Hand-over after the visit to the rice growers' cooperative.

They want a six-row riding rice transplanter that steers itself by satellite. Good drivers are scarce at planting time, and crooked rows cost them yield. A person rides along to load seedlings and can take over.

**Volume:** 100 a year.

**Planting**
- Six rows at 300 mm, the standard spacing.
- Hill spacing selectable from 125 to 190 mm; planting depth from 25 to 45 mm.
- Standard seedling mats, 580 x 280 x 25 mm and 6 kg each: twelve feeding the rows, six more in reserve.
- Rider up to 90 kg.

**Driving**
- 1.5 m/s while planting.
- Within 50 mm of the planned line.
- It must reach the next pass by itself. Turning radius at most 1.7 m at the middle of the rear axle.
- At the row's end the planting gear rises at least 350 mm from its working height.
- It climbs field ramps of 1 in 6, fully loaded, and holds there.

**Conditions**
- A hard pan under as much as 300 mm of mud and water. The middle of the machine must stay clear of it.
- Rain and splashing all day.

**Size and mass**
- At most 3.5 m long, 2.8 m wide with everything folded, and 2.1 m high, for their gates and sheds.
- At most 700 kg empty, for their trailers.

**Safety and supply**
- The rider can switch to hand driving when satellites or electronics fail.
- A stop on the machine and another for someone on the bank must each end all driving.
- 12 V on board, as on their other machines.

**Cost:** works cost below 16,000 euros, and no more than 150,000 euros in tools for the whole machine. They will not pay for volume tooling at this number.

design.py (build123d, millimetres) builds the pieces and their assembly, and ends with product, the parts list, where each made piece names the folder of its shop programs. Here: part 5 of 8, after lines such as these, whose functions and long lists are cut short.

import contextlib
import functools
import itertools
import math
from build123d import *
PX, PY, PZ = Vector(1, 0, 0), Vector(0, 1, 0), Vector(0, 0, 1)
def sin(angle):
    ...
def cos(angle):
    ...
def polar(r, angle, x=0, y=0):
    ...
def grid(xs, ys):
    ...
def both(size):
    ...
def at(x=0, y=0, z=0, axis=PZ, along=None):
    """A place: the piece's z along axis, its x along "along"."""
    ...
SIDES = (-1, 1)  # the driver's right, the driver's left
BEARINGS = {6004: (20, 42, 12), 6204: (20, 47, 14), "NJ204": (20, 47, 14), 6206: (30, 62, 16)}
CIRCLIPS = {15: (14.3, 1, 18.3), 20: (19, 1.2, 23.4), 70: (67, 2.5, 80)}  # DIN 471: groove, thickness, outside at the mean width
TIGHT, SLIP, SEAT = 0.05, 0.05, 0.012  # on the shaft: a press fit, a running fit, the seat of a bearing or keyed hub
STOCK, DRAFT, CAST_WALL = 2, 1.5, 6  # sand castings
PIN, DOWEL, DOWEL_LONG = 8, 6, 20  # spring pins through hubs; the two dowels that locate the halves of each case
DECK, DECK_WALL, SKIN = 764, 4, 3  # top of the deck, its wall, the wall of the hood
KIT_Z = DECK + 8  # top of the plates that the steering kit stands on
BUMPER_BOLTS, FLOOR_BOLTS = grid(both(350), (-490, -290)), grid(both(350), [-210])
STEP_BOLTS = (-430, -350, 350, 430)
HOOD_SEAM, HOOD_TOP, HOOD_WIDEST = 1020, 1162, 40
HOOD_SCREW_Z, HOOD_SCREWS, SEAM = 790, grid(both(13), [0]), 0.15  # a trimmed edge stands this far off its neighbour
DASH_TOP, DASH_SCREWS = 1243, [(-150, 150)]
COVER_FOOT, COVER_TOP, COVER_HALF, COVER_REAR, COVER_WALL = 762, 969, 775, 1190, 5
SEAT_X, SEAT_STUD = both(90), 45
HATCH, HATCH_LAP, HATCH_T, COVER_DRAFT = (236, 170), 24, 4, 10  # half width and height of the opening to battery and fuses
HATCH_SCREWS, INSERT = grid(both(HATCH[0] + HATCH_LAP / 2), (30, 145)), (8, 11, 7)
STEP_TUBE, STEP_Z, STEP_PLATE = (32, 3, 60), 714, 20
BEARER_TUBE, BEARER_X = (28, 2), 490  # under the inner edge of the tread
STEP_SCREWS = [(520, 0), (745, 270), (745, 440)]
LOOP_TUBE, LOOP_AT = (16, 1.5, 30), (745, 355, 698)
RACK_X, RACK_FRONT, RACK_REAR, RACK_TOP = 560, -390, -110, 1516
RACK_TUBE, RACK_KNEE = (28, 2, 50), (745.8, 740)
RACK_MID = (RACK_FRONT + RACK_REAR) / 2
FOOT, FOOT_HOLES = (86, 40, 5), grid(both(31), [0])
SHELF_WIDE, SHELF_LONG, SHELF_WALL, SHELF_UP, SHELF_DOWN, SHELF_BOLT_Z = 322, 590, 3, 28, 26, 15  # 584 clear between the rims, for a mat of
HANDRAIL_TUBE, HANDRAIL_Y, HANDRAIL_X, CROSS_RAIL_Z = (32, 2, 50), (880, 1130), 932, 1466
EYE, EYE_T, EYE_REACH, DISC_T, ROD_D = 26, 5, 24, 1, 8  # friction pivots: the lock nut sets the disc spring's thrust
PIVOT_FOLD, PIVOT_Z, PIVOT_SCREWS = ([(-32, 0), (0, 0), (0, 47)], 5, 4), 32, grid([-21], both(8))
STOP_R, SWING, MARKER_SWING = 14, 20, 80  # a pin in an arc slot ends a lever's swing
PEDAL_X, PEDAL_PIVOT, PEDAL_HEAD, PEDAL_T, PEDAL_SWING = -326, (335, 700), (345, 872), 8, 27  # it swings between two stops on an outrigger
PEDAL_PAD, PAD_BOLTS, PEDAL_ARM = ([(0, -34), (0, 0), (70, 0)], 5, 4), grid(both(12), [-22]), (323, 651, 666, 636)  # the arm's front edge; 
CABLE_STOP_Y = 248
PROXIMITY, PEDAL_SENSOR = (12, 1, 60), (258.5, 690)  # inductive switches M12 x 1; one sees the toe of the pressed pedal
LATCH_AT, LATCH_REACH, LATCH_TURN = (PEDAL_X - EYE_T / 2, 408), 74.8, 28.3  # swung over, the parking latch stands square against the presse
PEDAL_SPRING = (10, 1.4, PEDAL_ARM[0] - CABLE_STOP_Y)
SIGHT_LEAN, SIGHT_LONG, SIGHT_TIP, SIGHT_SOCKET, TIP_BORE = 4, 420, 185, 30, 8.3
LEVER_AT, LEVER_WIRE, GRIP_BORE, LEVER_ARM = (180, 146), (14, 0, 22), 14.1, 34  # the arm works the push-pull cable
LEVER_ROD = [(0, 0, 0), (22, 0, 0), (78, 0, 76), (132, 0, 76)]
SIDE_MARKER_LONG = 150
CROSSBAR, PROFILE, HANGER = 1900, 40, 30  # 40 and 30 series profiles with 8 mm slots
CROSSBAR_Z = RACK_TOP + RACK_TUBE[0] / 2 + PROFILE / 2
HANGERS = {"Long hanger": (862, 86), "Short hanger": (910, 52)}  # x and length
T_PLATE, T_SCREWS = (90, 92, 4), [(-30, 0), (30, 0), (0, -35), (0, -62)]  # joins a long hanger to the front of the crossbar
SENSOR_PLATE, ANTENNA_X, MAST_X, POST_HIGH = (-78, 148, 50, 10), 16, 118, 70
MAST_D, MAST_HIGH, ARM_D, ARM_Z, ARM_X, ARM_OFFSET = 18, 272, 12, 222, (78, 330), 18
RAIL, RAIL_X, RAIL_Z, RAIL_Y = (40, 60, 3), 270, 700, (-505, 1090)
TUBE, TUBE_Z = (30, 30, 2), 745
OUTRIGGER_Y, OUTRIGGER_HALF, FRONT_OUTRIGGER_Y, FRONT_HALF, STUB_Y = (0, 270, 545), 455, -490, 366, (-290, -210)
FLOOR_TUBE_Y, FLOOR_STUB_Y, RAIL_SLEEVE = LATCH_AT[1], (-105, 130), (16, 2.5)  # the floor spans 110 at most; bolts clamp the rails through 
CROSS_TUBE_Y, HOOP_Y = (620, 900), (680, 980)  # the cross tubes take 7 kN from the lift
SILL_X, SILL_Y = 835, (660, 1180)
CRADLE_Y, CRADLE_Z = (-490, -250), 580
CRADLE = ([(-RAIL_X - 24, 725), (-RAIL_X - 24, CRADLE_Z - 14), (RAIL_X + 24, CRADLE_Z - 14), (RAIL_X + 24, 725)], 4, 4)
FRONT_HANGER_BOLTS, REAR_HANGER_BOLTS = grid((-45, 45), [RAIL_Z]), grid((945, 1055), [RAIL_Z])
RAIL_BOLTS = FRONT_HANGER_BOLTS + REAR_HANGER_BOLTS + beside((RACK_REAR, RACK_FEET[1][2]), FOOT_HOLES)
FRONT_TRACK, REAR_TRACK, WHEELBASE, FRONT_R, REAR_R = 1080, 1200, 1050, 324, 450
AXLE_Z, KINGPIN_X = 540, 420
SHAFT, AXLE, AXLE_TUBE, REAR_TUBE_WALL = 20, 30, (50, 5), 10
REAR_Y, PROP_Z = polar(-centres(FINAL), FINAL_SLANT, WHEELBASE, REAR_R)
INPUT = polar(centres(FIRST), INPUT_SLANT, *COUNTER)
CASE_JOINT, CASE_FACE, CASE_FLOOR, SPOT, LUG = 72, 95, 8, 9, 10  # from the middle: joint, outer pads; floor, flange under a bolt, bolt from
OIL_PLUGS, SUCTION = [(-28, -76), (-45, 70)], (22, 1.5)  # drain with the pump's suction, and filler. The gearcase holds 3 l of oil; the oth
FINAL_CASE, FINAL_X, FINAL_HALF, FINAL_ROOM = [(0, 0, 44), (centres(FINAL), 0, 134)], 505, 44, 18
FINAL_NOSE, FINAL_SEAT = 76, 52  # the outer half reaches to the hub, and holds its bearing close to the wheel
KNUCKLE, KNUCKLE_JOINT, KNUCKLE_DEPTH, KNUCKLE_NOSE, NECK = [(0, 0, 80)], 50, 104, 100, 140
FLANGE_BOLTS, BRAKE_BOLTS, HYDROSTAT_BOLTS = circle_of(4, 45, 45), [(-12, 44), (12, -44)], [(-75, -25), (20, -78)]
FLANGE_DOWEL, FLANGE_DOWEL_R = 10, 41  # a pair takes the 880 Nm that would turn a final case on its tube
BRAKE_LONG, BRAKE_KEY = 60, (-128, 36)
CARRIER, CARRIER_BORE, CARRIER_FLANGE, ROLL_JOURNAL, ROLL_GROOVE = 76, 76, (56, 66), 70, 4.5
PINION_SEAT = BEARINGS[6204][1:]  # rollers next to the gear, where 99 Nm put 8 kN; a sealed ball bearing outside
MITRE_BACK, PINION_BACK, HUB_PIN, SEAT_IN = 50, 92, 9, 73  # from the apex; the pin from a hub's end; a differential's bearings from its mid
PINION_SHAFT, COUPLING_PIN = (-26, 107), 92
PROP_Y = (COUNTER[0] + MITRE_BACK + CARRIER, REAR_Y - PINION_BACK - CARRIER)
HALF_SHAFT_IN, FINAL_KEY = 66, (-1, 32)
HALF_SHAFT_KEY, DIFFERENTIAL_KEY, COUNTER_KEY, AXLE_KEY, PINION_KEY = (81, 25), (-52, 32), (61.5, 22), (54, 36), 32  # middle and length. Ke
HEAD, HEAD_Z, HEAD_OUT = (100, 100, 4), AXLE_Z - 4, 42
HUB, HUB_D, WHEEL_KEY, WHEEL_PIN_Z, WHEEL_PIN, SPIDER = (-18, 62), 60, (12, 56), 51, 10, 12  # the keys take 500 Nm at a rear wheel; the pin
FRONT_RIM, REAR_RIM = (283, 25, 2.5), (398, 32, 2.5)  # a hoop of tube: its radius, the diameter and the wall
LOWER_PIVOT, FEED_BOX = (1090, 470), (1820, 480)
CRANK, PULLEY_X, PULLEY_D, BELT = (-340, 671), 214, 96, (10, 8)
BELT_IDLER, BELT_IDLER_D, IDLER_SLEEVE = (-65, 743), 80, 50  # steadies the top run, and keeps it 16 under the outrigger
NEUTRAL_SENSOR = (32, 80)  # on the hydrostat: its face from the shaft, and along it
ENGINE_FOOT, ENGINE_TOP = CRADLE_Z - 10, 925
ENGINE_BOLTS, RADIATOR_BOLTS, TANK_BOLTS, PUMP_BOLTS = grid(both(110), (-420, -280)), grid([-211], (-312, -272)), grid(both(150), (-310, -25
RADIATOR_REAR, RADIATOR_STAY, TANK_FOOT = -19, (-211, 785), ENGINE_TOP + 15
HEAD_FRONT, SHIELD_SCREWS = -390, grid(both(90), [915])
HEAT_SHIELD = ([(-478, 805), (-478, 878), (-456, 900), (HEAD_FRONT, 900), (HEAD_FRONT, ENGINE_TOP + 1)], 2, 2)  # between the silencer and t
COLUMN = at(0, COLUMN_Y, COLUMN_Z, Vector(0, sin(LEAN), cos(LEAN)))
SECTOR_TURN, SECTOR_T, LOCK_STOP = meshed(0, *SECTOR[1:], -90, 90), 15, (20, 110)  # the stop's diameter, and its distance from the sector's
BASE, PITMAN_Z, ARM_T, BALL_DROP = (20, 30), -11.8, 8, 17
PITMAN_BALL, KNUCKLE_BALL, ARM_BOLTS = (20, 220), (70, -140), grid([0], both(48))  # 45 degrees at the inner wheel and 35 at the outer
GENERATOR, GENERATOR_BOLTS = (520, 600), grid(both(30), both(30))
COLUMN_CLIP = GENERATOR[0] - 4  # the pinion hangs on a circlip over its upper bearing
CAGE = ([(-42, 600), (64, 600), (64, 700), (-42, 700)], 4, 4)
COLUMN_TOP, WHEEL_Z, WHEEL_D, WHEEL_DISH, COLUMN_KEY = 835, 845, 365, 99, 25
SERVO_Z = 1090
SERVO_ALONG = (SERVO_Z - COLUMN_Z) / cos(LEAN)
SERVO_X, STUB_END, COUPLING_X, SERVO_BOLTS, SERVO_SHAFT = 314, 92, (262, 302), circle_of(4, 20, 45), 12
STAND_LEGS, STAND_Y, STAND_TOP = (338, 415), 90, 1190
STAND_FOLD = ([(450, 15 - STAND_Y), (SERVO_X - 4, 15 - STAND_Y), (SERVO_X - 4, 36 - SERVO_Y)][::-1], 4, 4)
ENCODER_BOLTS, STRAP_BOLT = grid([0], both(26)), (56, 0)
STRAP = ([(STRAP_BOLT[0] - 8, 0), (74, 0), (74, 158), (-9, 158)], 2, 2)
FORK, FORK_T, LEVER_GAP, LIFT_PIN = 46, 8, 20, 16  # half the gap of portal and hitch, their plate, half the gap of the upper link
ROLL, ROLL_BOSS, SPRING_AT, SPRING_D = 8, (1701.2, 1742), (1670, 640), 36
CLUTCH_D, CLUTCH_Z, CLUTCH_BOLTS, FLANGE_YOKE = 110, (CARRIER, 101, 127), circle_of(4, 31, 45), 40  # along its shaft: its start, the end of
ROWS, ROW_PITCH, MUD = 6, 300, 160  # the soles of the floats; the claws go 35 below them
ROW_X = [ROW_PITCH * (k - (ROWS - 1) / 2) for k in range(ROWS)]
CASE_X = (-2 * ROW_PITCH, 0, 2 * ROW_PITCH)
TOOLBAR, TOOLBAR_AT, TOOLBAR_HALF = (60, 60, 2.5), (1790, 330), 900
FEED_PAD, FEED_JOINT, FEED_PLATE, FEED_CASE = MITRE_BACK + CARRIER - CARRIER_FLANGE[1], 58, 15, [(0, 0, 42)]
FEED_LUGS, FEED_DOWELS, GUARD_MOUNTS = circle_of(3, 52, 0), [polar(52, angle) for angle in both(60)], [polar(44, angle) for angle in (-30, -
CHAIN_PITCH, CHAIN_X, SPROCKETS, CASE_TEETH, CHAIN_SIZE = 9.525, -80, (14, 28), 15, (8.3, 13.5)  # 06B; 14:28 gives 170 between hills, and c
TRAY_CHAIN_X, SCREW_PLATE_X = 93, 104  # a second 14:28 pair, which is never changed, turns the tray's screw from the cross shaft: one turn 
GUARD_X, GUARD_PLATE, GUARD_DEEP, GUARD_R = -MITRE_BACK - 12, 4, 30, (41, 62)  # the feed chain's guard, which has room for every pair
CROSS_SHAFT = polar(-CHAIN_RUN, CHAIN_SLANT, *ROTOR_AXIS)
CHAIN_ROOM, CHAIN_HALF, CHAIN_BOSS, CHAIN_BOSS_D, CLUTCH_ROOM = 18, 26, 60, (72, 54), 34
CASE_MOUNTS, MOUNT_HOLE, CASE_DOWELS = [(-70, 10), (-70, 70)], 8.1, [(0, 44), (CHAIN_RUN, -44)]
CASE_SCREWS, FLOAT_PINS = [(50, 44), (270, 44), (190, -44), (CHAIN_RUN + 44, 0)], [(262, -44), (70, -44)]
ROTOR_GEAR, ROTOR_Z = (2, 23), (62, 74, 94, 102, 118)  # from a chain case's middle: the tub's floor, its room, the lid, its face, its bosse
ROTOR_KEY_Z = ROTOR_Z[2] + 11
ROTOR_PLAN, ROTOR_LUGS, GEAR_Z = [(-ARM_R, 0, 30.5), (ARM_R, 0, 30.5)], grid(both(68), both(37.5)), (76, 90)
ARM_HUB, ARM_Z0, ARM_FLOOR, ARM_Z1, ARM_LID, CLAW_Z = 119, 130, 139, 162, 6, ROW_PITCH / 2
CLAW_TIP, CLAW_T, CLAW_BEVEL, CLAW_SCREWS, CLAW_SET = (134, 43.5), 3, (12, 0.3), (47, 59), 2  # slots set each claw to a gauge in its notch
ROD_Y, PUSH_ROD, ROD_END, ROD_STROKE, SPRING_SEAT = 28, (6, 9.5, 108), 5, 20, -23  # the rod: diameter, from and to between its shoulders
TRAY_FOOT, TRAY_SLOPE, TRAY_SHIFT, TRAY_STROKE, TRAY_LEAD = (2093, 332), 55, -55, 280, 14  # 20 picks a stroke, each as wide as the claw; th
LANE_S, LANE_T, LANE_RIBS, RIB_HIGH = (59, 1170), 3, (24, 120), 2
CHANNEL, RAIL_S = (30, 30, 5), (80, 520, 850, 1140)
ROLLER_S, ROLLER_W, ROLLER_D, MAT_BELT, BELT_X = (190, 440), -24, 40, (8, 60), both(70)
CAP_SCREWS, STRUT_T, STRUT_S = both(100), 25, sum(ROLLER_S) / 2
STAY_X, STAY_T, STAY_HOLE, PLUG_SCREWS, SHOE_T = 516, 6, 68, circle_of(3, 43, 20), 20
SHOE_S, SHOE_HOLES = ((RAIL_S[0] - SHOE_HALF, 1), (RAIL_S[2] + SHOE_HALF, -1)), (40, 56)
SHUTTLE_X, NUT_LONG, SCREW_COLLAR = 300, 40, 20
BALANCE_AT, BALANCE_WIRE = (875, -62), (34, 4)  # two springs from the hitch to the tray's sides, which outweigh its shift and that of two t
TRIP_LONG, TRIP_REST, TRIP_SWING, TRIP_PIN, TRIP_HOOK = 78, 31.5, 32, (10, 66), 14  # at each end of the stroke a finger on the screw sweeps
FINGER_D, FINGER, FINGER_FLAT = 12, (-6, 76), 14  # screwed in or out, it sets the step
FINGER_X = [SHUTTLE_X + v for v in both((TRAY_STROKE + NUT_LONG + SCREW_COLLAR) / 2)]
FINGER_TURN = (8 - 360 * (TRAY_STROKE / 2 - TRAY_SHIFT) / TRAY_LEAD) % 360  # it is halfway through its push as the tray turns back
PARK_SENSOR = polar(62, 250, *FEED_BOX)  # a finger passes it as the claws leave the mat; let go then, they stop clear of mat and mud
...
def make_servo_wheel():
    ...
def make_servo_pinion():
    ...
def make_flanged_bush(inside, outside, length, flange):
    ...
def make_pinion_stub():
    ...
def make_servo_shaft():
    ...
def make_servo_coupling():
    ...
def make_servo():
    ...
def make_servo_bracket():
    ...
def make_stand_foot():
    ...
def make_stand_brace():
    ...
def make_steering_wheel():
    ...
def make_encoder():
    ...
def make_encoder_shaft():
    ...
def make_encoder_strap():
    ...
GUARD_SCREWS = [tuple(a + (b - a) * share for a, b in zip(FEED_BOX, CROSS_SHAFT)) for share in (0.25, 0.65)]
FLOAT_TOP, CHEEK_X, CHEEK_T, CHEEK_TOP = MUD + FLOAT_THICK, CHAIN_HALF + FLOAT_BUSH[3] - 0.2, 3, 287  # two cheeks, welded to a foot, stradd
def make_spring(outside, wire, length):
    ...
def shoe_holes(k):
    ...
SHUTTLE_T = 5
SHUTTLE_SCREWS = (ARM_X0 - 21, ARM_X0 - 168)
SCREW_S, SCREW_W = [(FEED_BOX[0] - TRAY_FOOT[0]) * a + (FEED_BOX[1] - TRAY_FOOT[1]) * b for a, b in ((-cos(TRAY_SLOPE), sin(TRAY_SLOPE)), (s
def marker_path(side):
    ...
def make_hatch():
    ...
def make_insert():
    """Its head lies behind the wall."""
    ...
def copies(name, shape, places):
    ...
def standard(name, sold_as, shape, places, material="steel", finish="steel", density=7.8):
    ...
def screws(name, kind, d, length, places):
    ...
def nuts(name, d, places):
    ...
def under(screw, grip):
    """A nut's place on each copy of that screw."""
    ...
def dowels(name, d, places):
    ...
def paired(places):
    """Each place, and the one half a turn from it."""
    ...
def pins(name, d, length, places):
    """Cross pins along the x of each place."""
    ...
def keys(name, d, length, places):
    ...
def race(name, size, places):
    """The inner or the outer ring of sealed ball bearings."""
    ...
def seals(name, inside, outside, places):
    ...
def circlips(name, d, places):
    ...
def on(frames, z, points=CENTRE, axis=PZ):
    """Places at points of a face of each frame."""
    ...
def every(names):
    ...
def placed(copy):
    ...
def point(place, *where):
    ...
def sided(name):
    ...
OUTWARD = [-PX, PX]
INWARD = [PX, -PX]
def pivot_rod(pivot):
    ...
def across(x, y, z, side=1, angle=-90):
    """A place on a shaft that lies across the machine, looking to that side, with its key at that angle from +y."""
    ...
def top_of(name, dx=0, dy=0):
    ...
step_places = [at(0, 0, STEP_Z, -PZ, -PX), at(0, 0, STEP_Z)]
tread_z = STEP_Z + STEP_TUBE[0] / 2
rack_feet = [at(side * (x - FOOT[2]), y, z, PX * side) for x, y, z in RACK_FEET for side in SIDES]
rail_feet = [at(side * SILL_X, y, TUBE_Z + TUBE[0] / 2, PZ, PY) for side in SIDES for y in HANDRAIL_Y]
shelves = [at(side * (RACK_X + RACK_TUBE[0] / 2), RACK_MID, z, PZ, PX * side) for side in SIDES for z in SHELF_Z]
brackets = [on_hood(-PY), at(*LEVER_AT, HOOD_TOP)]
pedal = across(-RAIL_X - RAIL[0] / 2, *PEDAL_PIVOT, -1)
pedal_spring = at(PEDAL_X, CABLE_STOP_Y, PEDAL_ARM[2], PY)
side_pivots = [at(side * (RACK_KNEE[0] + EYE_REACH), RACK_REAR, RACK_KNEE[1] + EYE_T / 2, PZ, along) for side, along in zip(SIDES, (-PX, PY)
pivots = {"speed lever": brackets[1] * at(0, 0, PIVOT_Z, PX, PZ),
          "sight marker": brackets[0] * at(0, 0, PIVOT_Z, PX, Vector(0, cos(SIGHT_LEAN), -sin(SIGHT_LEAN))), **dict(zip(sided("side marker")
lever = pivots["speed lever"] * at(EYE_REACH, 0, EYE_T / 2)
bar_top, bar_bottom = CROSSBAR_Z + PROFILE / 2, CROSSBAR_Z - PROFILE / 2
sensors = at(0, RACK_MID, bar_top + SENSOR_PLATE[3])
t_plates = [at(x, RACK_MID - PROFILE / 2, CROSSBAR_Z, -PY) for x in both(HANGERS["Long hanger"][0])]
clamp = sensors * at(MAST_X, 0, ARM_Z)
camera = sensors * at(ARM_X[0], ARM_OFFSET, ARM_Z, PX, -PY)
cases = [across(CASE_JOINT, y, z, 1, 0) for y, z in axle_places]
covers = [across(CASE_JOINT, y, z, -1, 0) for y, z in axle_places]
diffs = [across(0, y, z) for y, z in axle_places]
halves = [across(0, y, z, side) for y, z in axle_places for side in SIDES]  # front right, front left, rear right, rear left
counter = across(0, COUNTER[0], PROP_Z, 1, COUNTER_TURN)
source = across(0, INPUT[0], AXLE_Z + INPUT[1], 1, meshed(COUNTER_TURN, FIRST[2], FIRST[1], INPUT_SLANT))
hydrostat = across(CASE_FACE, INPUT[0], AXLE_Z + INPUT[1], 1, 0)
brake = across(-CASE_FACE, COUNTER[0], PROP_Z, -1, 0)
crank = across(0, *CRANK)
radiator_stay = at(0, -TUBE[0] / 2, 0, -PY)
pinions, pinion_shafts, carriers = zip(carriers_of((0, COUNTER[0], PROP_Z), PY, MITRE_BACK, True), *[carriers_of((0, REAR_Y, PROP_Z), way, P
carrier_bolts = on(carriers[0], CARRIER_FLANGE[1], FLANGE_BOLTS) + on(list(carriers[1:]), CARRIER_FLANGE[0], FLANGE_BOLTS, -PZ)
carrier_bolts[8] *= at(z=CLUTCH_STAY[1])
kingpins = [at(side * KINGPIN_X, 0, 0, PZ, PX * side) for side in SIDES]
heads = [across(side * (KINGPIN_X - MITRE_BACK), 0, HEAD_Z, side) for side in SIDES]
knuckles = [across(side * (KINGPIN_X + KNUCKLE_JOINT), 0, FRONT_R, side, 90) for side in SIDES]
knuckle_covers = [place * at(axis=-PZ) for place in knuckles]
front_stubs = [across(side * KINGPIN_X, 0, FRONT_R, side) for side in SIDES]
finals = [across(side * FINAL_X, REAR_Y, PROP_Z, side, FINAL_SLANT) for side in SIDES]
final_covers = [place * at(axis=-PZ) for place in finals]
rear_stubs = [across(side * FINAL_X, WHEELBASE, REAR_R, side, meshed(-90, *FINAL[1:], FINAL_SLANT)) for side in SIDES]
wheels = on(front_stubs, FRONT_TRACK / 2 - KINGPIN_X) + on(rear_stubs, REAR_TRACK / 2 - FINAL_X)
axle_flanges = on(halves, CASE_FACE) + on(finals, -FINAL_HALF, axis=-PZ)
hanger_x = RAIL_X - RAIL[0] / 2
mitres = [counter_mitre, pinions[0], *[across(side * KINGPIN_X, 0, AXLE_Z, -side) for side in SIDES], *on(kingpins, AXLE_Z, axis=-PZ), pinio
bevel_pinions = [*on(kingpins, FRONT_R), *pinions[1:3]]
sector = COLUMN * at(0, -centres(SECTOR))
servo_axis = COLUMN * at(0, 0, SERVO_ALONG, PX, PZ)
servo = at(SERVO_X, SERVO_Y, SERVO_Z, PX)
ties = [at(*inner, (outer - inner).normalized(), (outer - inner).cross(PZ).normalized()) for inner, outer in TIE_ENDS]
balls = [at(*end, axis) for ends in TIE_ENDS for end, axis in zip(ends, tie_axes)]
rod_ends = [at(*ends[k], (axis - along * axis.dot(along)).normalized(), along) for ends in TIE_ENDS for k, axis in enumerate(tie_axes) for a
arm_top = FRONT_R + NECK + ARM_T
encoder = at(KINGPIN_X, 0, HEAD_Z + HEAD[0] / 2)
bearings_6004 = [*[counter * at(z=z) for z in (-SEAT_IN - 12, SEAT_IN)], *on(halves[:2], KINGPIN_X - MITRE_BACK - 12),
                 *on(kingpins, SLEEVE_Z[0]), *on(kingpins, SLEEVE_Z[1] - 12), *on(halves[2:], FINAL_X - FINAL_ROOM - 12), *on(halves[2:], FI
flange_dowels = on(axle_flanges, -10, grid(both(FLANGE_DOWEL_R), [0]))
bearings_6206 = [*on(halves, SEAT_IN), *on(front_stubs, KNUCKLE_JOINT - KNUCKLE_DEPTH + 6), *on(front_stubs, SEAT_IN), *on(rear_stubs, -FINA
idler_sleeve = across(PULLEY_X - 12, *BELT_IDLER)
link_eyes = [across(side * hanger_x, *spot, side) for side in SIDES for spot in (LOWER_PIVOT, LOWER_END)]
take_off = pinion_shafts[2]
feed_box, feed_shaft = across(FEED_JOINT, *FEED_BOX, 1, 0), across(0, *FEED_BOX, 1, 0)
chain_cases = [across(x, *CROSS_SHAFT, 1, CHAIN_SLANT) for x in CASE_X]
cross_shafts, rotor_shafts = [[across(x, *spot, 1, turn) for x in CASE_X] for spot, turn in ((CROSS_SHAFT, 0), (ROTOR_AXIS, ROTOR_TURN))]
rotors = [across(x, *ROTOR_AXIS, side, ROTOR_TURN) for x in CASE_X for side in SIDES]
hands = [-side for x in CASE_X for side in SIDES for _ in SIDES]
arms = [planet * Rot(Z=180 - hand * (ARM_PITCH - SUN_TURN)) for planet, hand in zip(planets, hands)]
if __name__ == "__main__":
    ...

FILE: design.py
    rods = [arm * at(0, hand * ROD_Y, CLAW_Z, PX) for arm, hand in zip(arms, hands)]
    claws = [arm * at(0, hand * CLAW_TIP[1], CLAW_Z, PY * hand) for arm, hand in zip(arms, hands)]
    float_sensor = across(-CHEEK_X, *SENSOR_AT, -1, 0)
    boss_r = CHAIN_BOSS_D[0] / 2 - (FEELER[2] + CHEEK_X + 2 - CHAIN_HALF) * math.tan(math.radians(DRAFT))  # where the feeler lies under the chain case
    feeler = across(-CHEEK_X, *SENSOR_AT, -1, math.degrees(math.atan2(CROSS_SHAFT[1] - SENSOR_AT[1], CROSS_SHAFT[0] - SENSOR_AT[0]) + math.asin((boss_r + FEELER[1] + SLIP) / math.dist(CROSS_SHAFT, SENSOR_AT))))
    chain_guard = at(GUARD_X - GUARD_PLATE - SEAM, axis=-PX)
    tray_way = Vector(0, sin(TRAY_SLOPE), cos(TRAY_SLOPE))
    tray_rest = at(0, *TRAY_FOOT, tray_way, -PX)
    tray = tray_rest * at(-TRAY_SHIFT)
    rail_w = -LANE_T - CHANNEL[1] / 2
    rails = [tray * at(0, s, rail_w, PX * way, PY * way) for s, way in zip(RAIL_S, (1, 1, -1, -1))]
    shoes = [tray_rest * at(-x, s, rail_w, PX * way, PY * way) * at(z=-SHOE_T / 2) for x in both(STAY_X - SHOE_T / 2) for s, way in SHOE_S]
    rollers = [tray * at(0, s, ROLLER_W, PX, -PZ) for s in ROLLER_S]
    trip = rollers[0] * at(z=-SHUTTLE_X)
    half_rollers = [trip * at(axis=PZ * side) for side in SIDES]
    trip_way = (TRIP_ENDS[1] - TRIP_ENDS[0]).normalized()
    trip_spring = tray * at(*(TRIP_ENDS[0] + trip_way * (TRIP_PIN[0] / 2) + PX * (TRIP_HOOK - SHUTTLE_X)), trip_way, PX)
    finger_seats = [radial(x, FINGER_TURN).location for x in FINGER_X]
    fingers = [feed_shaft * seat for seat in finger_seats]
    tray_wheels = [across(TRAY_CHAIN_X, *spot, -1, 0) for spot in (FEED_BOX, CROSS_SHAFT)]
    down_chain = Vector(0, *CROSS_SHAFT) - Vector(0, *FEED_BOX)
    float_pins = lambda z: [place for side in SIDES for place in on(chain_cases, side * z, FLOAT_PINS, PZ * side)]
    balance_springs = [across(side * (FORK + FORK_T), *on_tray(*BALANCE_AT), side) for side in SIDES]
    caps = [tray * at(x, RAIL_S[3], -LANE_T - CHANNEL[1], -PZ, -PX) for x in ROW_X]
    shuttle = tray * at(-SHUTTLE_X, SCREW_S, SCREW_W, -PX, PY)
    marker_brackets = [at(side * MARKER_X, TOOLBAR_AT[0] + 16, TOOLBAR_AT[1] + TOOLBAR[1] / 2, PZ, PY) for side in SIDES]
    markers = [place * at(0, 0, PIVOT_Z, PX, PZ) for place in marker_brackets]
    marker_rods = on(markers, EYE_T / 2, [(EYE_REACH, 0)])
    tips = [rod * at(*(end - way * SIGHT_SOCKET), way, PZ) for rod, side in zip(marker_rods, SIDES) for start, end in [map(Vector, marker_path(side)[-2:])] for way in [(end - start).normalized()]]
    roll_springs = [across(side * (FORK + FORK_T), *SPRING_AT, side) for side in SIDES]
    latch_bracket = at(*LATCH_AT, TUBE_Z + TUBE[0] / 2)
    pivots.update(zip([*sided("row marker"), "parking latch"], [*markers, latch_bracket * at(0, 0, PIVOT_Z, PX, Vector(0, *polar(1, LATCH_TURN)))]))
    bearings_6004 += [feed_shaft * at(z=z) for z in (-MITRE_BACK - 12, FEED_JOINT)] + [shaft * at(z=side * (room + 6) - 6) for pair in zip(cross_shafts, rotor_shafts) for side in SIDES for shaft, room in zip(pair, (CLUTCH_ROOM, CHAIN_ROOM))] + on(feed_shaft, STAY_X - 2)
    bearings_6004 += on(feed_shaft, SCREW_PLATE_X + FEED_PLATE - 12) + on(COLUMN, COLUMN_CLIP - 12)
    case_root = sprocket_root(CASE_TEETH)
    side_trays = [at(side * SIDE_TRAY_AT[0], SIDE_TRAY_AT[1], SIDE_TRAY_Z) for side in SIDES]
    battery = side_trays[1] * at(z=SIDE_TRAY[2])
    units = {name: at(*spot, top_of(name)[2] - size[2]) for name, (size, spot) in UNITS.items()}
    board = at(*BOARD_AT, KIT_Z + STANDOFF)
    switches = [at(*STOP_AT, COVER_TOP), at(*KEY_AT, DASH_TOP), *[at(*spot, COVER_TOP) for spot in SELECTORS]]
    neutral_switch, pedal_switch, park_switch = hydrostat * at(NEUTRAL_SENSOR[0], 0, NEUTRAL_SENSOR[1], PX), at(PEDAL_X, *PEDAL_SENSOR, -PY), across(FINGER_X[1] + FINGER_D / 2 + 2, *PARK_SENSOR)
    heel = heel_plane().location

    # Standard parts of one size that serve in several places
    cover_bolts = {"Gearcase bolt": on(covers[0], -SPOT, flipped(GEARCASE_LUGS), -PZ), "Rear box bolt": on(covers[1], -SPOT, REAR_LUGS, -PZ), "Carrier bolt": carrier_bolts,
                   "Knuckle bolt": on(knuckle_covers, -SPOT, KNUCKLE_LUGS, -PZ), "Kingpin screw": on(knuckles, 0, [(NECK - 18, 0)]),
                   "Unit bolt": on(hydrostat, 10, HYDROSTAT_BOLTS) + on(brake, 10, flipped(BRAKE_BOLTS)) + on(at(axis=PX), 140, PUMP_BOLTS)}
    short_keys = {"Input key": on(source, PULLEY_X), "Clutch key": on(take_off, COUPLING_PIN - 2), "Feed key": on([feed_shaft, cross_shafts[1]], CHAIN_X + 5),
                  "Sprocket key": [shaft for pair in zip(cross_shafts, rotor_shafts) for shaft in pair], "Rotor key": on(rotors, ROTOR_KEY_Z),
                  "Screw key": on(tray_wheels[0], 5), "Tray key": on(tray_wheels[1], 5)}
    hub_pins = {"Mitre pin": on(mitres, MITRE_BACK - HUB_PIN), "Pinion pin": on(bevel_pinions, PINION_BACK - HUB_PIN), "Propeller pin": on(list(pinion_shafts[:2]), COUPLING_PIN),
                "Yoke pin": on(pinion_shafts[3], COUPLING_PIN)}
    case_dowels = {"Gearcase dowel": on(cases[0], -12, GEARCASE_DOWELS) + on([cases[1], *knuckles], -12, SIDE_DOWELS) + on(finals, -10, FINAL_DOWELS),
                   "Feed dowel": on(feed_box, -12, FEED_DOWELS), "Case dowel": on(chain_cases, -12, CASE_DOWELS)}
    wide_washers = {"Clutch washer": on(take_off, PINION_SHAFT[1] + 0.5), "Float washer": on([at(x) for x in CASE_X], MUD + FLOAT_POCKET[1], FLOAT_SCREWS, -PZ),
                    "Rotor washer": on(rotors, ROTOR_Z[4]), "Pivot washer": float_pins(CHAIN_HALF + FLOAT_BUSH[3])}
    thin_nuts = {"Sector nut": on(sector, BASE[1]), "Tie rod nut": [end * at(56, 0, 0, -PX) for end in rod_ends], "Link nut": on(link_eyes[::2], -8, axis=-PZ),
                 "Finger nut": [place * Rot(Z=90) for place in on(fingers, FINGER_FLAT)]}
    shoulder_screws = {"Pedal screw": on(pedal, 52), "Sector screw": on(sector, BASE[0] - 32, axis=-PZ), "Link screw": on(link_eyes, 32)}
    wide_keys = {"Differential key": paired(on(diffs, DIFFERENTIAL_KEY[0])), "Final key": paired(on(rear_stubs, FINAL_KEY[0]))}
    shaft_keys = {"Half shaft key": paired(on(halves, HALF_SHAFT_KEY[0])), "Column key": paired(on(COLUMN, GENERATOR[0] + 17)) + on(COLUMN, GENERATOR[1] - 17) + on(COLUMN, WHEEL_Z + 14)}
    end_bolts = {"Clutch bolt": on(take_off, PINION_SHAFT[1] + 2.5), "Rotor bolt": on(rotors, ROTOR_Z[4] + 2)}
    short_bolts = {"Front rack bolt": on(rack_feet[:2], FOOT[2], FOOT_HOLES), "Pivot bolt": on(list(pivots.values()), EYE_T + DISC_T)}
    large_bolts = {"Engine bolt": on(at(), ENGINE_FOOT - CRADLE[1] - 2, ENGINE_BOLTS, -PZ), "Arm bolt": on(kingpins, arm_top, ARM_BOLTS)}
    long_bolts = {"Final bolt": on(finals, FINAL_ROOM + CASE_FLOOR - 1, FINAL_LUGS), "Tank bolt": on(at(), TANK_FOOT + 10, TANK_BOLTS)}
    through_bolts = {"Mount bolt": on(chain_cases[0], -CHAIN_HALF - STAY_T, CASE_MOUNTS, -PZ) + on(chain_cases[1:], CHAIN_HALF + STAY_T, CASE_MOUNTS),
                     "Float bolt": on(chain_cases, CHAIN_HALF + FLOAT_BUSH[3] + 2, FLOAT_PINS)}
    small_screws = {"Sensor screw": on(float_sensor, 3, SENSOR_SCREWS), "Board screw": on(board, BOARD[2], BOARD_HOLES)}
    fixing_screws = {"Encoder screw": on(encoder, 4, ENCODER_BOLTS) + on(encoder, 42 + STRAP[1]) + on(kingpins[1], arm_top + STRAP[1], [STRAP_BOLT]),
                     "Ear screw": [at(*ear, point(place, 0, 0, 3)[2]) for name, place in units.items() for ear in ears_of(name)], "Battery stop": on(battery, 0, BATTERY_STOPS)}
    short_screws = {"Clamp screw": [clamp * at(0, -MAST_D / 2 - 10, 0, -PY), clamp * at(0, ARM_OFFSET + ARM_D / 2 + 10, 0, PY)],
                    "Coupling screw": [servo_axis * at(-SERVO_SHAFT / 2 - 10 + SLIP / 2, 0, STUB_END - 10, -PX)], "Strap screw": on(battery, BATTERY_STRAP[1], STRAP_HOLES)}
    flange_screws = {"Plug screw": on(feed_shaft, STAY_X + STAY_T + 6, PLUG_SCREWS), "Nut screw": on(shuttle, 8 + SHUTTLE_T - NUT_LONG / 2, grid(both(26), [0]))}
    socket_screws = {"Radiator bolt": on(at(), ENGINE_FOOT - CRADLE[1], RADIATOR_BOLTS, -PZ) + on(radiator_stay, 0, [RADIATOR_STAY], -PZ), "Yoke screw": on(take_off, CLUTCH_Z[2] + 6, CLUTCH_BOLTS),
                     "Shuttle screw": on(tray, -LANE_T - CHANNEL[1] - SHUTTLE_T, [(-x, RAIL_S[1]) for x in SHUTTLE_SCREWS], -PZ)}
    long_screws = {"Pad bolt": [pad_frame() * at(0, *spot, PX) for spot in PAD_BOLTS], "Rotor screw": on(rotors, ROTOR_Z[3], ROTOR_LUGS)}
    short_buttons = {"Plate screw": on(t_plates, T_PLATE[2], T_SCREWS), "Claw screw": on(claws, CLAW_T, grid(CLAW_SCREWS, [0]))}
    buttons = {"Guard bolt": on(feed_shaft, GUARD_X - GUARD_PLATE, GUARD_MOUNTS, -PZ), "Cap screw": on(caps, 8, grid(CAP_SCREWS, [0])) + on(tray, 0, grid(ROW_X, [STRUT_S]))}
    sheet_screws = {"Bonnet screw": sorted(on([on_hood(out) for out in OUTWARD], 0.04, HOOD_SCREWS), key=lambda place: round(place.position.Y)),
                    "Shield screw": on(at(axis=-PY), HEAT_SHIELD[1] - HEAD_FRONT, SHIELD_SCREWS)}
    panel_screws = {"Cowl screw": on(at(), HOOD_TOP, DASH_SCREWS), "Bracket screw": on(brackets, PIVOT_FOLD[1], PIVOT_SCREWS), "Hatch screw": on(heel, HATCH_T, HATCH_SCREWS)}
    long_buttons = {"Guard screw": on(chain_guard, GUARD_DEEP, flipped(GUARD_SCREWS)), "Shoe bolt": [tray_rest * at(-side * (STAY_X + STAY_T), *spot, -PX * side) for side in SIDES for k in (0, 1) for spot in shoe_holes(k)]}

    def large_washers():
        return {"Wheel washer": on(COLUMN, WHEEL_Z + 30), "Lift washer": under("Lift pin", 2 * (FORK + FORK_T)), "Ram washer": under("Ram pin", 2 * (LEVER_GAP + FORK_T))}

    def largest_nuts():
        return {"Ball nut": under("Ball bolt", 8 + BALL_DROP + ARM_T), **{f"{use} nut": on([placed(copy)[0] for copy in every(f"{use} washer")], 3) for use in ("Wheel", "Lift", "Ram")}}

    def small_nuts():
        return {"Tread nut": under("Tread bolt", STEP_PLATE + STEP_TUBE[0]), "Shelf nut": under("Shelf bolt", RACK_TUBE[0] + SHELF_WALL - 0.1),
                "Bracket nut": on(brackets[0], -SKIN, PIVOT_SCREWS, -PZ), "Lever nut": under("Lever pin", EYE_T), "Pad nut": under("Pad bolt", PEDAL_PAD[1] + PEDAL_T),
                "Shoe nut": under("Shoe bolt", STAY_T + SHOE_T), "Shuttle lock nut": under("Shuttle screw", SHUTTLE_T + CHANNEL[2])}

    def large_nuts():
        return {"Deck nut": under("Deck bolt", DECK_WALL + TUBE[0]),
                "Step nut": on(at(), STEP_Z - STEP_TUBE[0] / 2, grid(STEP_BOLTS, OUTRIGGER_Y[2:]) + grid(STEP_BOLTS, OUTRIGGER_Y[:1]), -PZ),
                "Seat nut": on(at(), COVER_TOP - COVER_WALL - TUBE[0], grid(SEAT_X, HOOP_Y), -PZ), "Front rack nut": under("Front rack bolt", FOOT[2] + CRADLE[1]),
                "Rear rack nut": under("Rear rack bolt", FOOT[2] + RAIL[0]), "Handrail nut": under("Handrail bolt", FOOT[2] + TUBE[0]), "Pivot nut": under("Pivot bolt", 2 * EYE_T + DISC_T),
                "Crossbar nut": under("Crossbar bolt", PROFILE + RACK_TUBE[0]), "Generator nut": under("Generator bolt", GENERATOR[1] - GENERATOR[0] + 8 + CAGE[1]),
                "Case nut": under("Case bolt", 2 * CHAIN_HALF), "Mount nut": under("Mount bolt", 2 * (CHAIN_HALF + STAY_T)),
                "Float lock nut": under("Float screw", 2 + FLOAT_THICK - FLOAT_POCKET[1] + CHEEK_T), "Float nut": under("Float bolt", 2 * (CHAIN_HALF + FLOAT_BUSH[3] + 2)),
                "Arm nut": on(arms, ARM_Z1 + ARM_LID)}

    assembly = Compound(children=[
        *copies("Bumper", make_bumper(), [at()]),  # Bumper
        *copies("Floor", make_floor(), [at()]),  # Floor
        *screws("Deck bolt", "ISO7380", 8, 45, on(at(), DECK, BUMPER_BOLTS + FLOOR_BOLTS)),  # Deck bolt
        *copies("Step frame", make_step_frame(), step_places),  # Step frame
        *copies("Step loop", make_step_loop(), [at(side * LOOP_AT[0], *LOOP_AT[1:], PZ, PX * side) for side in SIDES]),  # Step loop

        *copies("Step bearer", make_step_bearer(), [at(x, 0, tread_z - BEARER_TUBE[0] / 2, PY, -PZ) for x in both(BEARER_X)]),  # Step bearer
        *screws("Step bolt", "ISO7380", 8, 85, on(at(), DECK, grid(STEP_BOLTS, OUTRIGGER_Y[2:])) + on(at(), KIT_Z, grid(STEP_BOLTS, OUTRIGGER_Y[:1]))),  # Step bolt
        *copies("Step", make_step(), [at(0, 0, tread_z + STEP_PLATE, -PZ, -PX), at(0, 0, tread_z)]),  # Step
        *screws("Tread bolt", "ISO7380", 6, 60, on(at(), tread_z + STEP_PLATE, handed(STEP_SCREWS, -1) + STEP_SCREWS)),  # Tread bolt
        *copies("Bonnet", make_bonnet(), [at()]),  # Bonnet
        *copies("Rear bonnet", make_rear_bonnet(), [at()]),  # Rear bonnet
        *copies("Cowl", make_cowl(), [at()]),  # Cowl
        *copies("Dash", make_dash(), [at()]),  # Dash
        *copies("Right lamp shell", make_right_lamp_shell(), [lamp_place(-1)]),  # Right lamp shell
        *copies("Left lamp shell", make_lamp_shell(), [lamp_place(1)]),  # Left lamp shell
        *copies("Headlamp", make_headlamp(), [beam_place(side) for side in SIDES]),  # Headlamp
        *copies("Rear cover", make_rear_cover(), [at()]),  # Rear cover
        *copies("Hatch insert", make_insert(), on(heel, 0, HATCH_SCREWS)),  # Hatch insert
        *copies("Hatch", make_hatch(), [heel]),  # Hatch
        *copies("Seat", make_seat(), [at(z=COVER_TOP)]),  # Seat
        *copies("Right rack", make_rack(-1), [at()]),  # Right rack
        *copies("Left rack", make_rack(), [at()]),  # Left rack
        *copies("Foot", make_foot(), rack_feet + rail_feet),  # Foot
        *screws("Rear rack bolt", "ISO4017", 8, 55, on(rack_feet[2:], FOOT[2], FOOT_HOLES)),  # Rear rack bolt
        *copies("Shelf", make_shelf(), shelves),  # Shelf
        *screws("Shelf bolt", "ISO7380", 6, 40, [shelf * at(-RACK_TUBE[0], y, SHELF_BOLT_Z, -PX) for shelf in shelves for y in both(RACK_MID - RACK_FRONT)]),  # Shelf bolt
        *copies("Right handrail", make_handrail(-1), [at()]),  # Right handrail
        *copies("Left handrail", make_handrail(), [at()]),  # Left handrail
        *copies("Cross rail", make_cross_rail(), [at(0, HANDRAIL_Y[1], CROSS_RAIL_Z, PX)]),  # Cross rail
        *screws("Handrail bolt", "ISO4017", 8, 45, on(rail_feet, FOOT[2], FOOT_HOLES)),  # Handrail bolt
        *copies("Pivot bracket", make_pivot_bracket(), brackets),  # Pivot bracket
        *copies("Marker lug", make_marker_lug(), [at(*point(p, 0, 0, -EYE_T), PZ, inward) for p, inward in zip(side_pivots, INWARD)]),  # Marker lug
        *copies("Lever eye", make_eye(both(SWING), LEVER_ARM), [pivots["speed lever"]]),  # Lever eye
        *screws("Lever pin", "ISO4762", 6, 25, on(pivots["speed lever"], EYE_T, [(0, LEVER_ARM)])),  # Lever pin
        *pins("Stop pin", 4, 10, on(brackets[1:] + marker_brackets, PIVOT_Z - STOP_R)),  # Stop pin
        *copies("Eye", make_eye(), list(pivots.values())[1:4]),  # Eye
        *copies("Marker eye", make_eye((0, MARKER_SWING)), [markers[0] * at(0, 0, EYE_T, -PZ), markers[1]]),  # Marker eye
        *copies("Pedal boss", make_pedal_boss(), [pedal]),  # Pedal boss
        *copies("Pedal", make_pedal(), [at(PEDAL_X - PEDAL_T / 2, axis=PX)]),  # Pedal
        *copies("Pedal eye", make_sector_hub(), on(pedal, 52 - BASE[0])),  # Pedal eye
        *copies("Pedal pad", make_pedal_pad(), [pad_frame()]),  # Pedal pad
        *copies("Cable stop", make_cable_stop(), [at(0, CABLE_STOP_Y, 0, -PY)]),  # Cable stop
        *copies("Latch bracket", make_pivot_bracket(False), [latch_bracket]),  # Latch bracket
        *copies("Parking latch", make_parking_latch(), [pivots["parking latch"]]),  # Parking latch
        *copies("Pedal spring", make_spring(*PEDAL_SPRING), [pedal_spring]),  # Pedal spring
        *standard("Disc spring", "disc spring 23 x 8.2 x 1, 1450 N when flat", make_ring(8.2, 23, DISC_T), on(list(pivots.values()), EYE_T), "spring steel"),  # Disc spring
        *copies("Sight rod", make_rod(ROD_D, SIGHT_LONG), [pivot_rod(pivots["sight marker"])]),  # Sight rod
        *copies("Sight tip", make_sight_tip(), on(pivot_rod(pivots["sight marker"]), SIGHT_LONG - SIGHT_SOCKET)),  # Sight tip
        *copies("Side marker", make_rod(ROD_D, SIDE_MARKER_LONG), [pivot_rod(p) for p in side_pivots]),  # Side marker
        *copies("Lever rod", make_lever_rod(), [lever]),  # Lever rod
        *copies("Lever knob", make_lever_knob(), [lever * at(LEVER_ROD[-1][0] - 24, 0, LEVER_ROD[-1][2], PX)]),  # Lever knob
        *copies("Crossbar", make_crossbar(), [at(0, RACK_MID, CROSSBAR_Z, PX)]),  # Crossbar
        *screws("Crossbar bolt", "ISO7380", 8, 80, on(at(), bar_top, grid(both(RACK_X), [RACK_MID]))),  # Crossbar bolt
        *copies("Long hanger", make_hanger(HANGERS["Long hanger"][1]), on(at(), bar_bottom, grid(both(HANGERS["Long hanger"][0]), [RACK_MID - (PROFILE - HANGER) / 2]), -PZ)),  # Long hanger
        *copies("Short hanger", make_hanger(HANGERS["Short hanger"][1], True), on(at(), bar_bottom, grid(both(HANGERS["Short hanger"][0]), [RACK_MID]), -PZ)),  # Short hanger
        *screws("Hanger screw", "ISO7380", 8, 55, on(at(), bar_top, grid(both(HANGERS["Short hanger"][0]), [RACK_MID]))),  # Hanger screw
        *copies("Joining plate", make_t_plate(), t_plates),  # Joining plate
        *copies("Slot nut", make_slot_nut(), [place * Rot(Z=90) for place in on(t_plates, 0, T_SCREWS[:2])] + on(t_plates, 0, T_SCREWS[2:])),  # Slot nut
        *copies("Sensor plate", make_sensor_plate(), [at(0, RACK_MID, bar_top)]),  # Sensor plate
        *copies("Antenna post", make_antenna_post(), [sensors * at(ANTENNA_X)]),  # Antenna post
        *copies("Antenna", make_antenna(), [sensors * at(ANTENNA_X, 0, POST_HIGH)]),  # Antenna
        *copies("Mast", make_mast(), [sensors * at(MAST_X)]),  # Mast
        *screws("Mast screw", "ISO7380", 8, 65, on(at(), bar_bottom, grid((ANTENNA_X, MAST_X), [RACK_MID]), -PZ)),  # Mast screw
        *copies("Mast clamp", make_mast_clamp(), [clamp]),  # Mast clamp
        *copies("Camera arm", make_camera_arm(), [camera]),  # Camera arm
        *copies("Camera", make_camera(), [camera]),  # Camera
        *copies("Rail", make_rail(), [at(x, RAIL_Y[0], RAIL_Z, PY) for x in both(RAIL_X)]),  # Rail
        *copies("Outrigger", make_outrigger(), [at(-OUTRIGGER_HALF, y, TUBE_Z, PX) for y in (*OUTRIGGER_Y, FLOOR_TUBE_Y)]),  # Outrigger
        *copies("Front outrigger", make_front_outrigger(), [at(-FRONT_HALF, FRONT_OUTRIGGER_Y, TUBE_Z, PX)]),  # Front outrigger
        *copies("Stub", make_stub(), [at(side * (RAIL_X - RAIL[0] / 2), y, TUBE_Z, PX * side) for side in SIDES for y in STUB_Y]),  # Stub
        *copies("Floor stub", make_floor_stub(), [at(side * (RAIL_X - RAIL[0] / 2), y, TUBE_Z, PX * side) for side in SIDES for y in FLOOR_STUB_Y]),  # Floor stub
        *copies("Rail sleeve", make_rail_sleeve(), [at(side * (RAIL_X - RAIL[0] / 2), y, z, PX * side) for side in SIDES for y, z in RAIL_BOLTS]),  # Rail sleeve
        *copies("Cross tube", make_cross_tube(), [at(RAIL[0] / 2 - RAIL_X, y, RAIL_Z + RAIL[1] / 2, PX) for y in CROSS_TUBE_Y]),  # Cross tube
        *copies("Post", make_post(), on(at(), TUBE_Z - TUBE[0] / 2, grid(both(RAIL_X), HOOP_Y))),  # Post
        *copies("Hoop", make_hoop(), [at(y=y) for y in HOOP_Y]),  # Hoop
        *copies("Sill", make_sill(), [at(x, SILL_Y[0], TUBE_Z, PY) for x in both(SILL_X)]),  # Sill
        *copies("Cradle", make_cradle(), [at()]),  # Cradle
        *copies("Guard", make_guard(), [at(0, CRADLE_Y[0], 0, -PY)]),  # Guard
        *copies("Hood tab", make_hood_tab(), [on_hood(out) * at(z=-SKIN - 6.1) for out in OUTWARD]),  # Hood tab
        *copies("Gearcase", make_gearcase(), cases[:1]),  # Gearcase
        *copies("Gearcase cover", make_gearcase_cover(), covers[:1]),  # Gearcase cover
        *copies("Rear box", make_rear_box(), cases[1:]),  # Rear box
        *copies("Rear box cover", make_rear_box_cover(), covers[1:]),  # Rear box cover
        *copies("Drain plug", make_suction_plug(), on(cases[0], CASE_FACE - CASE_JOINT, OIL_PLUGS[:1])),  # Drain plug
        *copies("Filler plug", make_oil_plug(), on(cases[0], CASE_FACE - CASE_JOINT, OIL_PLUGS[1:])),  # Filler plug
        *copies("Differential", make_differential(), diffs),  # Differential
        *copies("Ring gear", make_ring_gear(), halves[:1]),  # Ring gear
        *copies("Counter shaft", make_counter_shaft(), [counter]),  # Counter shaft
        *keys("Counter key", SHAFT, COUNTER_KEY[1], paired(on(counter, COUNTER_KEY[0]))),  # Counter key
        *keys("Brake key", SHAFT, BRAKE_KEY[1], paired(on(counter, BRAKE_KEY[0]))),  # Brake key
        *copies("First wheel", make_first_wheel(), [counter]),  # First wheel
        *copies("First pinion", make_first_pinion(), [source]),  # First pinion
        *copies("Mitre gear", make_mitre_gear(), mitres),  # Mitre gear
        *copies("Bevel pinion", make_bevel_pinion(), bevel_pinions),  # Bevel pinion
        *copies("Crown wheel", make_crown_wheel(), [*front_stubs, halves[2]]),  # Crown wheel
        *copies("Carrier", make_carrier(), carriers),  # Carrier
        *seals("Pinion seal", 26, 36, on(list(pinion_shafts), CARRIER / 2 - 3.5)),  # Pinion seal
        *copies("Pinion shaft", make_pinion_shaft(), [*pinion_shafts[:2], pinion_shafts[3]]),  # Pinion shaft
        *copies("PTO shaft", make_pinion_shaft(True), pinion_shafts[2:3]),  # PTO shaft
        *race("Shaft bearing inner", 6004, bearings_6004),  # Shaft bearing inner
        *race("Shaft bearing outer", 6004, bearings_6004),  # Shaft bearing outer
        *race("Roller bearing inner", "NJ204", list(pinion_shafts)),  # Roller bearing inner
        *race("Roller bearing outer", "NJ204", list(pinion_shafts)),  # Roller bearing outer
        *race("Pinion bearing inner", 6204, on(list(pinion_shafts), CARRIER - PINION_SEAT[1])),  # Pinion bearing inner
        *race("Pinion bearing outer", 6204, on(list(pinion_shafts), CARRIER - PINION_SEAT[1])),  # Pinion bearing outer
        *race("Axle bearing inner", 6206, bearings_6206),  # Axle bearing inner
        *race("Axle bearing outer", 6206, bearings_6206),  # Axle bearing outer
        *copies("Propeller shaft", make_propeller_shaft(), [at(0, PROP_Y[0], PROP_Z, PY, PZ)]),  # Propeller shaft
        *copies("Axle flange", make_axle_flange(), axle_flanges),  # Axle flange
        *screws("Flange bolt", "ISO4017", 8, 25, on(axle_flanges, 10, FLANGE_BOLTS)),  # Flange bolt
        *dowels("Flange dowel", FLANGE_DOWEL, flange_dowels),  # Flange dowel
        *copies("Front axle tube", make_front_axle_tube(), on(halves[:2], KINGPIN_X - MITRE_BACK, axis=-PZ)),  # Front axle tube
        *seals("Oil seal", SHAFT, BEARINGS[6004][1], on(halves[:2], CASE_FACE + 7.5, axis=-PZ)),  # Oil seal
        *copies("Rear axle tube", make_rear_axle_tube(), on(halves[2:], CASE_FACE)),  # Rear axle tube
        *copies("Front hanger", make_front_hanger(), [at(x, axis=PX) for x in (-hanger_x, hanger_x - 8)]),  # Front hanger
        *copies("Rear hanger", make_rear_hanger(), [at(x, axis=PX) for x in (-hanger_x, hanger_x - 8)]),  # Rear hanger
        *screws("Hanger bolt", "ISO4017", 10, 60, [across(side * (hanger_x + RAIL[0]), y, z, side) for y, z in FRONT_HANGER_BOLTS + REAR_HANGER_BOLTS for side in SIDES] + on(idler_sleeve, 0, axis=-PZ)),  # Hanger bolt
        *nuts("Hanger nut", 10, under("Hanger bolt", RAIL[0] + 8)[:8]),  # Hanger nut
        *copies("Head", make_head(), heads),  # Head
        *copies("Head plate", make_head_plate(), on(heads, -8)),  # Head plate
        *copies("Head plug", make_head_plug(), on(heads, MITRE_BACK + HEAD_OUT)),  # Head plug
        *copies("Kingpin sleeve", make_kingpin_sleeve(), kingpins),  # Kingpin sleeve
        *copies("Kingpin shaft", make_kingpin_shaft(), kingpins),  # Kingpin shaft
        *copies("Kingpin bush", make_kingpin_bush(), on(kingpins, arm_top)),  # Kingpin bush
        *copies("Front half shaft", make_front_half_shaft(), halves[:2]),  # Front half shaft
        *copies("Rear half shaft", make_rear_half_shaft(), halves[2:]),  # Rear half shaft
        *keys("Final pinion key", SHAFT, PINION_KEY, paired(on(halves[2:], FINAL_X))),  # Final pinion key
        *copies("Knuckle", make_knuckle(), knuckles),  # Knuckle
        *copies("Knuckle cover", make_knuckle_cover(), knuckle_covers),  # Knuckle cover
        *copies("Front stub axle", make_front_stub_axle(), front_stubs),  # Front stub axle
        *copies("Rear stub axle", make_rear_stub_axle(), rear_stubs),  # Rear stub axle
        *keys("Axle key", AXLE, AXLE_KEY[1], paired(on(front_stubs, AXLE_KEY[0]))),  # Axle key
        *seals("Axle seal", AXLE, 47, on(front_stubs, KNUCKLE_NOSE - 1, axis=-PZ) + on(rear_stubs, FINAL_NOSE - 1, axis=-PZ)),  # Axle seal
        *copies("Inner final case", make_final_case(), finals),  # Inner final case
        *copies("Outer final case", make_final_case(True), final_covers),  # Outer final case
        *copies("Final pinion", make_final_pinion(), on(halves[2:], FINAL_X)),  # Final pinion
        *copies("Final wheel", make_final_wheel(), rear_stubs),  # Final wheel
        *copies("Wheel hub", make_wheel_hub(), wheels),  # Wheel hub
        *keys("Wheel key", AXLE, WHEEL_KEY[1], paired(on(wheels, WHEEL_KEY[0]))),  # Wheel key
        *pins("Wheel pin", WHEEL_PIN, HUB_D, on([wheel * Rot(Z=90) for wheel in wheels], WHEEL_PIN_Z)),  # Wheel pin
        *copies("Front spider", make_spider(FRONT_RIM), [w * Rot(Z=30) for w in wheels[:2]]),  # Front spider
        *copies("Rear spider", make_spider(REAR_RIM), [w * Rot(Z=30) for w in wheels[2:]]),  # Rear spider
        *copies("Front rim", make_rim(FRONT_RIM), wheels[:2]),  # Front rim
        *copies("Rear rim", make_rim(REAR_RIM), wheels[2:]),  # Rear rim
        *copies("Front tyre", make_tyre(FRONT_RIM, FRONT_R, 76, 24), wheels[:2]),  # Front tyre
        *copies("Rear tyre", make_tyre(REAR_RIM, REAR_R, 50, 24, 12), [across(side * REAR_TRACK / 2, WHEELBASE, REAR_R, side) for side in SIDES]),  # Rear tyre
        *copies("Hydrostat", make_hydrostat(), [hydrostat]),  # Hydrostat
        *copies("Hydrostat output", make_hydrostat_output(), [source]),  # Hydrostat output
        *copies("Hydrostat input", make_unit_shaft(SHAFT, CASE_FACE + 50.2, PULLEY_X + 12, PULLEY_X, 20), [source]),  # Hydrostat input
        *keys("Pinion key", 15, 14, on(source, 59)),  # Pinion key
        *circlips("Pinion circlip", 15, on(source, MITRE_BACK - CIRCLIPS[15][1] - 0.1)),  # Pinion circlip
        *copies("Brake", make_brake(), [brake]),  # Brake
        *copies("Brake discs", make_brake_discs(), [counter * at(0, 0, -CASE_FACE, -PZ)]),  # Brake discs
        *copies("Engine", make_engine(), [at()]),  # Engine
        *copies("Crankshaft", make_unit_shaft(25, 150.2, PULLEY_X + 12, PULLEY_X, 20), [crank]),  # Crankshaft
        *keys("Crank key", 25, 20, on(crank, PULLEY_X)),  # Crank key
        *copies("Engine washer", make_ring(10.5, 20, 2), on(at(), ENGINE_FOOT - CRADLE[1], ENGINE_BOLTS, -PZ)),  # Engine washer
        *copies("Engine pulley", make_pulley(25), on(crank, PULLEY_X)),  # Engine pulley
        *copies("Input pulley", make_pulley(SHAFT), on(source, PULLEY_X)),  # Input pulley
        *copies("V-belt", make_loop([(*CRANK, PULLEY_D / 2), (INPUT[0], AXLE_Z + INPUT[1], PULLEY_D / 2), (*BELT_IDLER, -BELT_IDLER_D / 2 - BELT[1])], BELT[1], BELT[0]), [at(PULLEY_X, axis=PX)]),  # V-belt
        *copies("Idler bracket", make_idler_bracket(), [at(point(idler_sleeve)[0] + IDLER_SLEEVE, axis=PX)]),  # Idler bracket
        *copies("Idler sleeve", make_idler_sleeve(), [idler_sleeve]),  # Idler sleeve
        *copies("Belt idler", make_belt_idler(), [across(PULLEY_X, *BELT_IDLER)]),  # Belt idler
        *copies("Radiator", make_radiator(), [at()]),  # Radiator
        *copies("Radiator stay", make_radiator_stay(), [radiator_stay]),  # Radiator stay
        *copies("Pump", make_pump(), [at()]),  # Pump
        *copies("Fuel tank", make_tank(), [at()]),  # Fuel tank
        *standard("Tank mount", "rubber mount with a steel sleeve, 8.4 x 24 x 15", make_ring(8.4, 24, TANK_FOOT - ENGINE_TOP), on(at(), ENGINE_TOP, TANK_BOLTS), "rubber NBR", "black rubber", 2.2),  # Tank mount
        *copies("Heat shield", make_heat_shield(), [at(along=PY)]),  # Heat shield
        *copies("Filler cap", make_filler_cap(), [FILLER]),  # Filler cap
        *copies("Steering base", make_steering_base(), [COLUMN]),  # Steering base
        *copies("Column tube", make_column_tube(), on(COLUMN, BASE[0])),  # Column tube
        *copies("Column stay", make_column_stay(), [at(z=TUBE_Z)]),  # Column stay
        *copies("Column flange", make_column_flange(), on(COLUMN, GENERATOR[0] - 8)),  # Column flange
        *copies("Steering pinion", make_steering_pinion(), [COLUMN]),  # Steering pinion
        *circlips("Column circlip", SHAFT, on(COLUMN, COLUMN_CLIP)),  # Column circlip
        *copies("Sector", make_sector(), [sector * Rot(Z=SECTOR_TURN)]),  # Sector
        *copies("Lock stop", make_rod(LOCK_STOP[0], BASE[1] - 2), on(sector, 2, [(0, LOCK_STOP[1])])),  # Lock stop
        *copies("Sector hub", make_sector_hub(), [sector]),  # Sector hub
        *copies("Pitman arm", make_pitman_arm(), on(sector, PITMAN_Z)),  # Pitman arm
        *copies("Steering arm", make_steering_arm(), [at(-KINGPIN_X, 0, arm_top, -PZ, -PX), at(KINGPIN_X, 0, arm_top - ARM_T)]),  # Steering arm
        *copies("Tie rod", make_tie_rod(), ties),  # Tie rod
        *copies("Rod end", make_rod_end(), rod_ends),  # Rod end
        *copies("Rod end ball", make_rod_end_ball(), balls),  # Rod end ball
        *standard("Ball spacer", "spacer sleeve 12.2 x 16 x 9, zinc steel", make_ring(12.2, 16, BALL_DROP - 8), on(balls, 8)),  # Ball spacer
        *screws("Ball bolt", "ISO4762", 12, 50, on(balls, -8, axis=-PZ)),  # Ball bolt
        *copies("Torque generator", make_torque_generator(), [COLUMN]),  # Torque generator
        *copies("Generator rotor", make_generator_rotor(), [COLUMN]),  # Generator rotor
        *screws("Generator bolt", "ISO4017", 8, 110, on(COLUMN, GENERATOR[0] - 8, GENERATOR_BOLTS, -PZ)),  # Generator bolt
        *copies("Gear cage", make_gear_cage(), [COLUMN]),  # Gear cage
        *copies("Upper column", make_housing_tube(COLUMN_TOP - CAGE[0][-1][1]), on(COLUMN, COLUMN_TOP, axis=-PZ)),  # Upper column
        *copies("Dash plate", make_dash_plate(), [at(z=HOOD_TOP - SKIN - 6)]),  # Dash plate
        *copies("Steering shaft", make_steering_shaft(), [COLUMN]),  # Steering shaft
        *copies("Servo wheel", make_servo_wheel(), on(COLUMN, SERVO_ALONG)),  # Servo wheel
        *pins("Servo wheel pin", PIN, 36, on(COLUMN, SERVO_ALONG + 32)),  # Servo wheel pin
        *copies("Servo pinion", make_servo_pinion(), [servo_axis]),  # Servo pinion
        *standard("Cage bush", "sintered bronze flanged bush 12 x 16 x 12", make_flanged_bush(SERVO_SHAFT, 16, 12, 22), on(servo_axis, CAGE[0][1][0] - CAGE[1]), "sintered bronze", "bronze"),  # Cage bush
        *copies("Servo shaft", make_servo_shaft(), [servo_axis]),  # Servo shaft
        *copies("Pinion stub", make_pinion_stub(), [servo_axis]),  # Pinion stub
        *copies("Servo coupling", make_servo_coupling(), [servo_axis * at(0, 0, COUPLING_X[0] + STUB_END + 21, -PZ), servo_axis]),  # Servo coupling
        *pins("Servo pin", 4, 24, [servo_axis * at(z=z) for z in (50, STUB_END + 11, COUPLING_X[0] + 10)]),  # Servo pin
        *copies("Servo", make_servo(), [servo]),  # Servo
        *copies("Servo output", make_unit_shaft(SERVO_SHAFT, COUPLING_X[0] + 21, SERVO_X + 19.8, COUPLING_X[1] - 9, 16), [servo_axis]),  # Servo output
        *keys("Servo key", SERVO_SHAFT, 16, [servo_axis * at(z=z) for z in (STUB_END - 10, COUPLING_X[1] - 9)]),  # Servo key
        *screws("Servo screw", "ISO4762", 5, 12, on(servo, -STAND_FOLD[1], SERVO_BOLTS, -PZ)),  # Servo screw
        *copies("Servo bracket", make_servo_bracket(), [at(0, 0, SERVO_Z, -PY)]),  # Servo bracket
        *copies("Stand foot", make_stand_foot(), [at(z=DECK)]),  # Stand foot
        *copies("Stand leg", make_tube(KIT_Z, STAND_TOP), on(at(), KIT_Z, grid(STAND_LEGS, [STAND_Y]))),  # Stand leg

        *copies("Stand brace", make_stand_brace(), [at(0, STAND_Y, 0, -PY)]),  # Stand brace
        *copies("Steering wheel", make_steering_wheel(), on(COLUMN, WHEEL_Z)),  # Steering wheel
        *standard("Wheel spacer", "spacer sleeve 20.2 x 26 x 10, zinc steel", make_ring(20.2, 26, WHEEL_Z - COLUMN_TOP), on(COLUMN, COLUMN_TOP)),  # Wheel spacer
        *copies("Encoder", make_encoder(), [encoder]),  # Encoder
        *copies("Encoder shaft", make_encoder_shaft(), [encoder]),  # Encoder shaft
        *copies("Encoder strap", make_encoder_strap(), [at(KINGPIN_X, 0, arm_top)]),  # Encoder strap
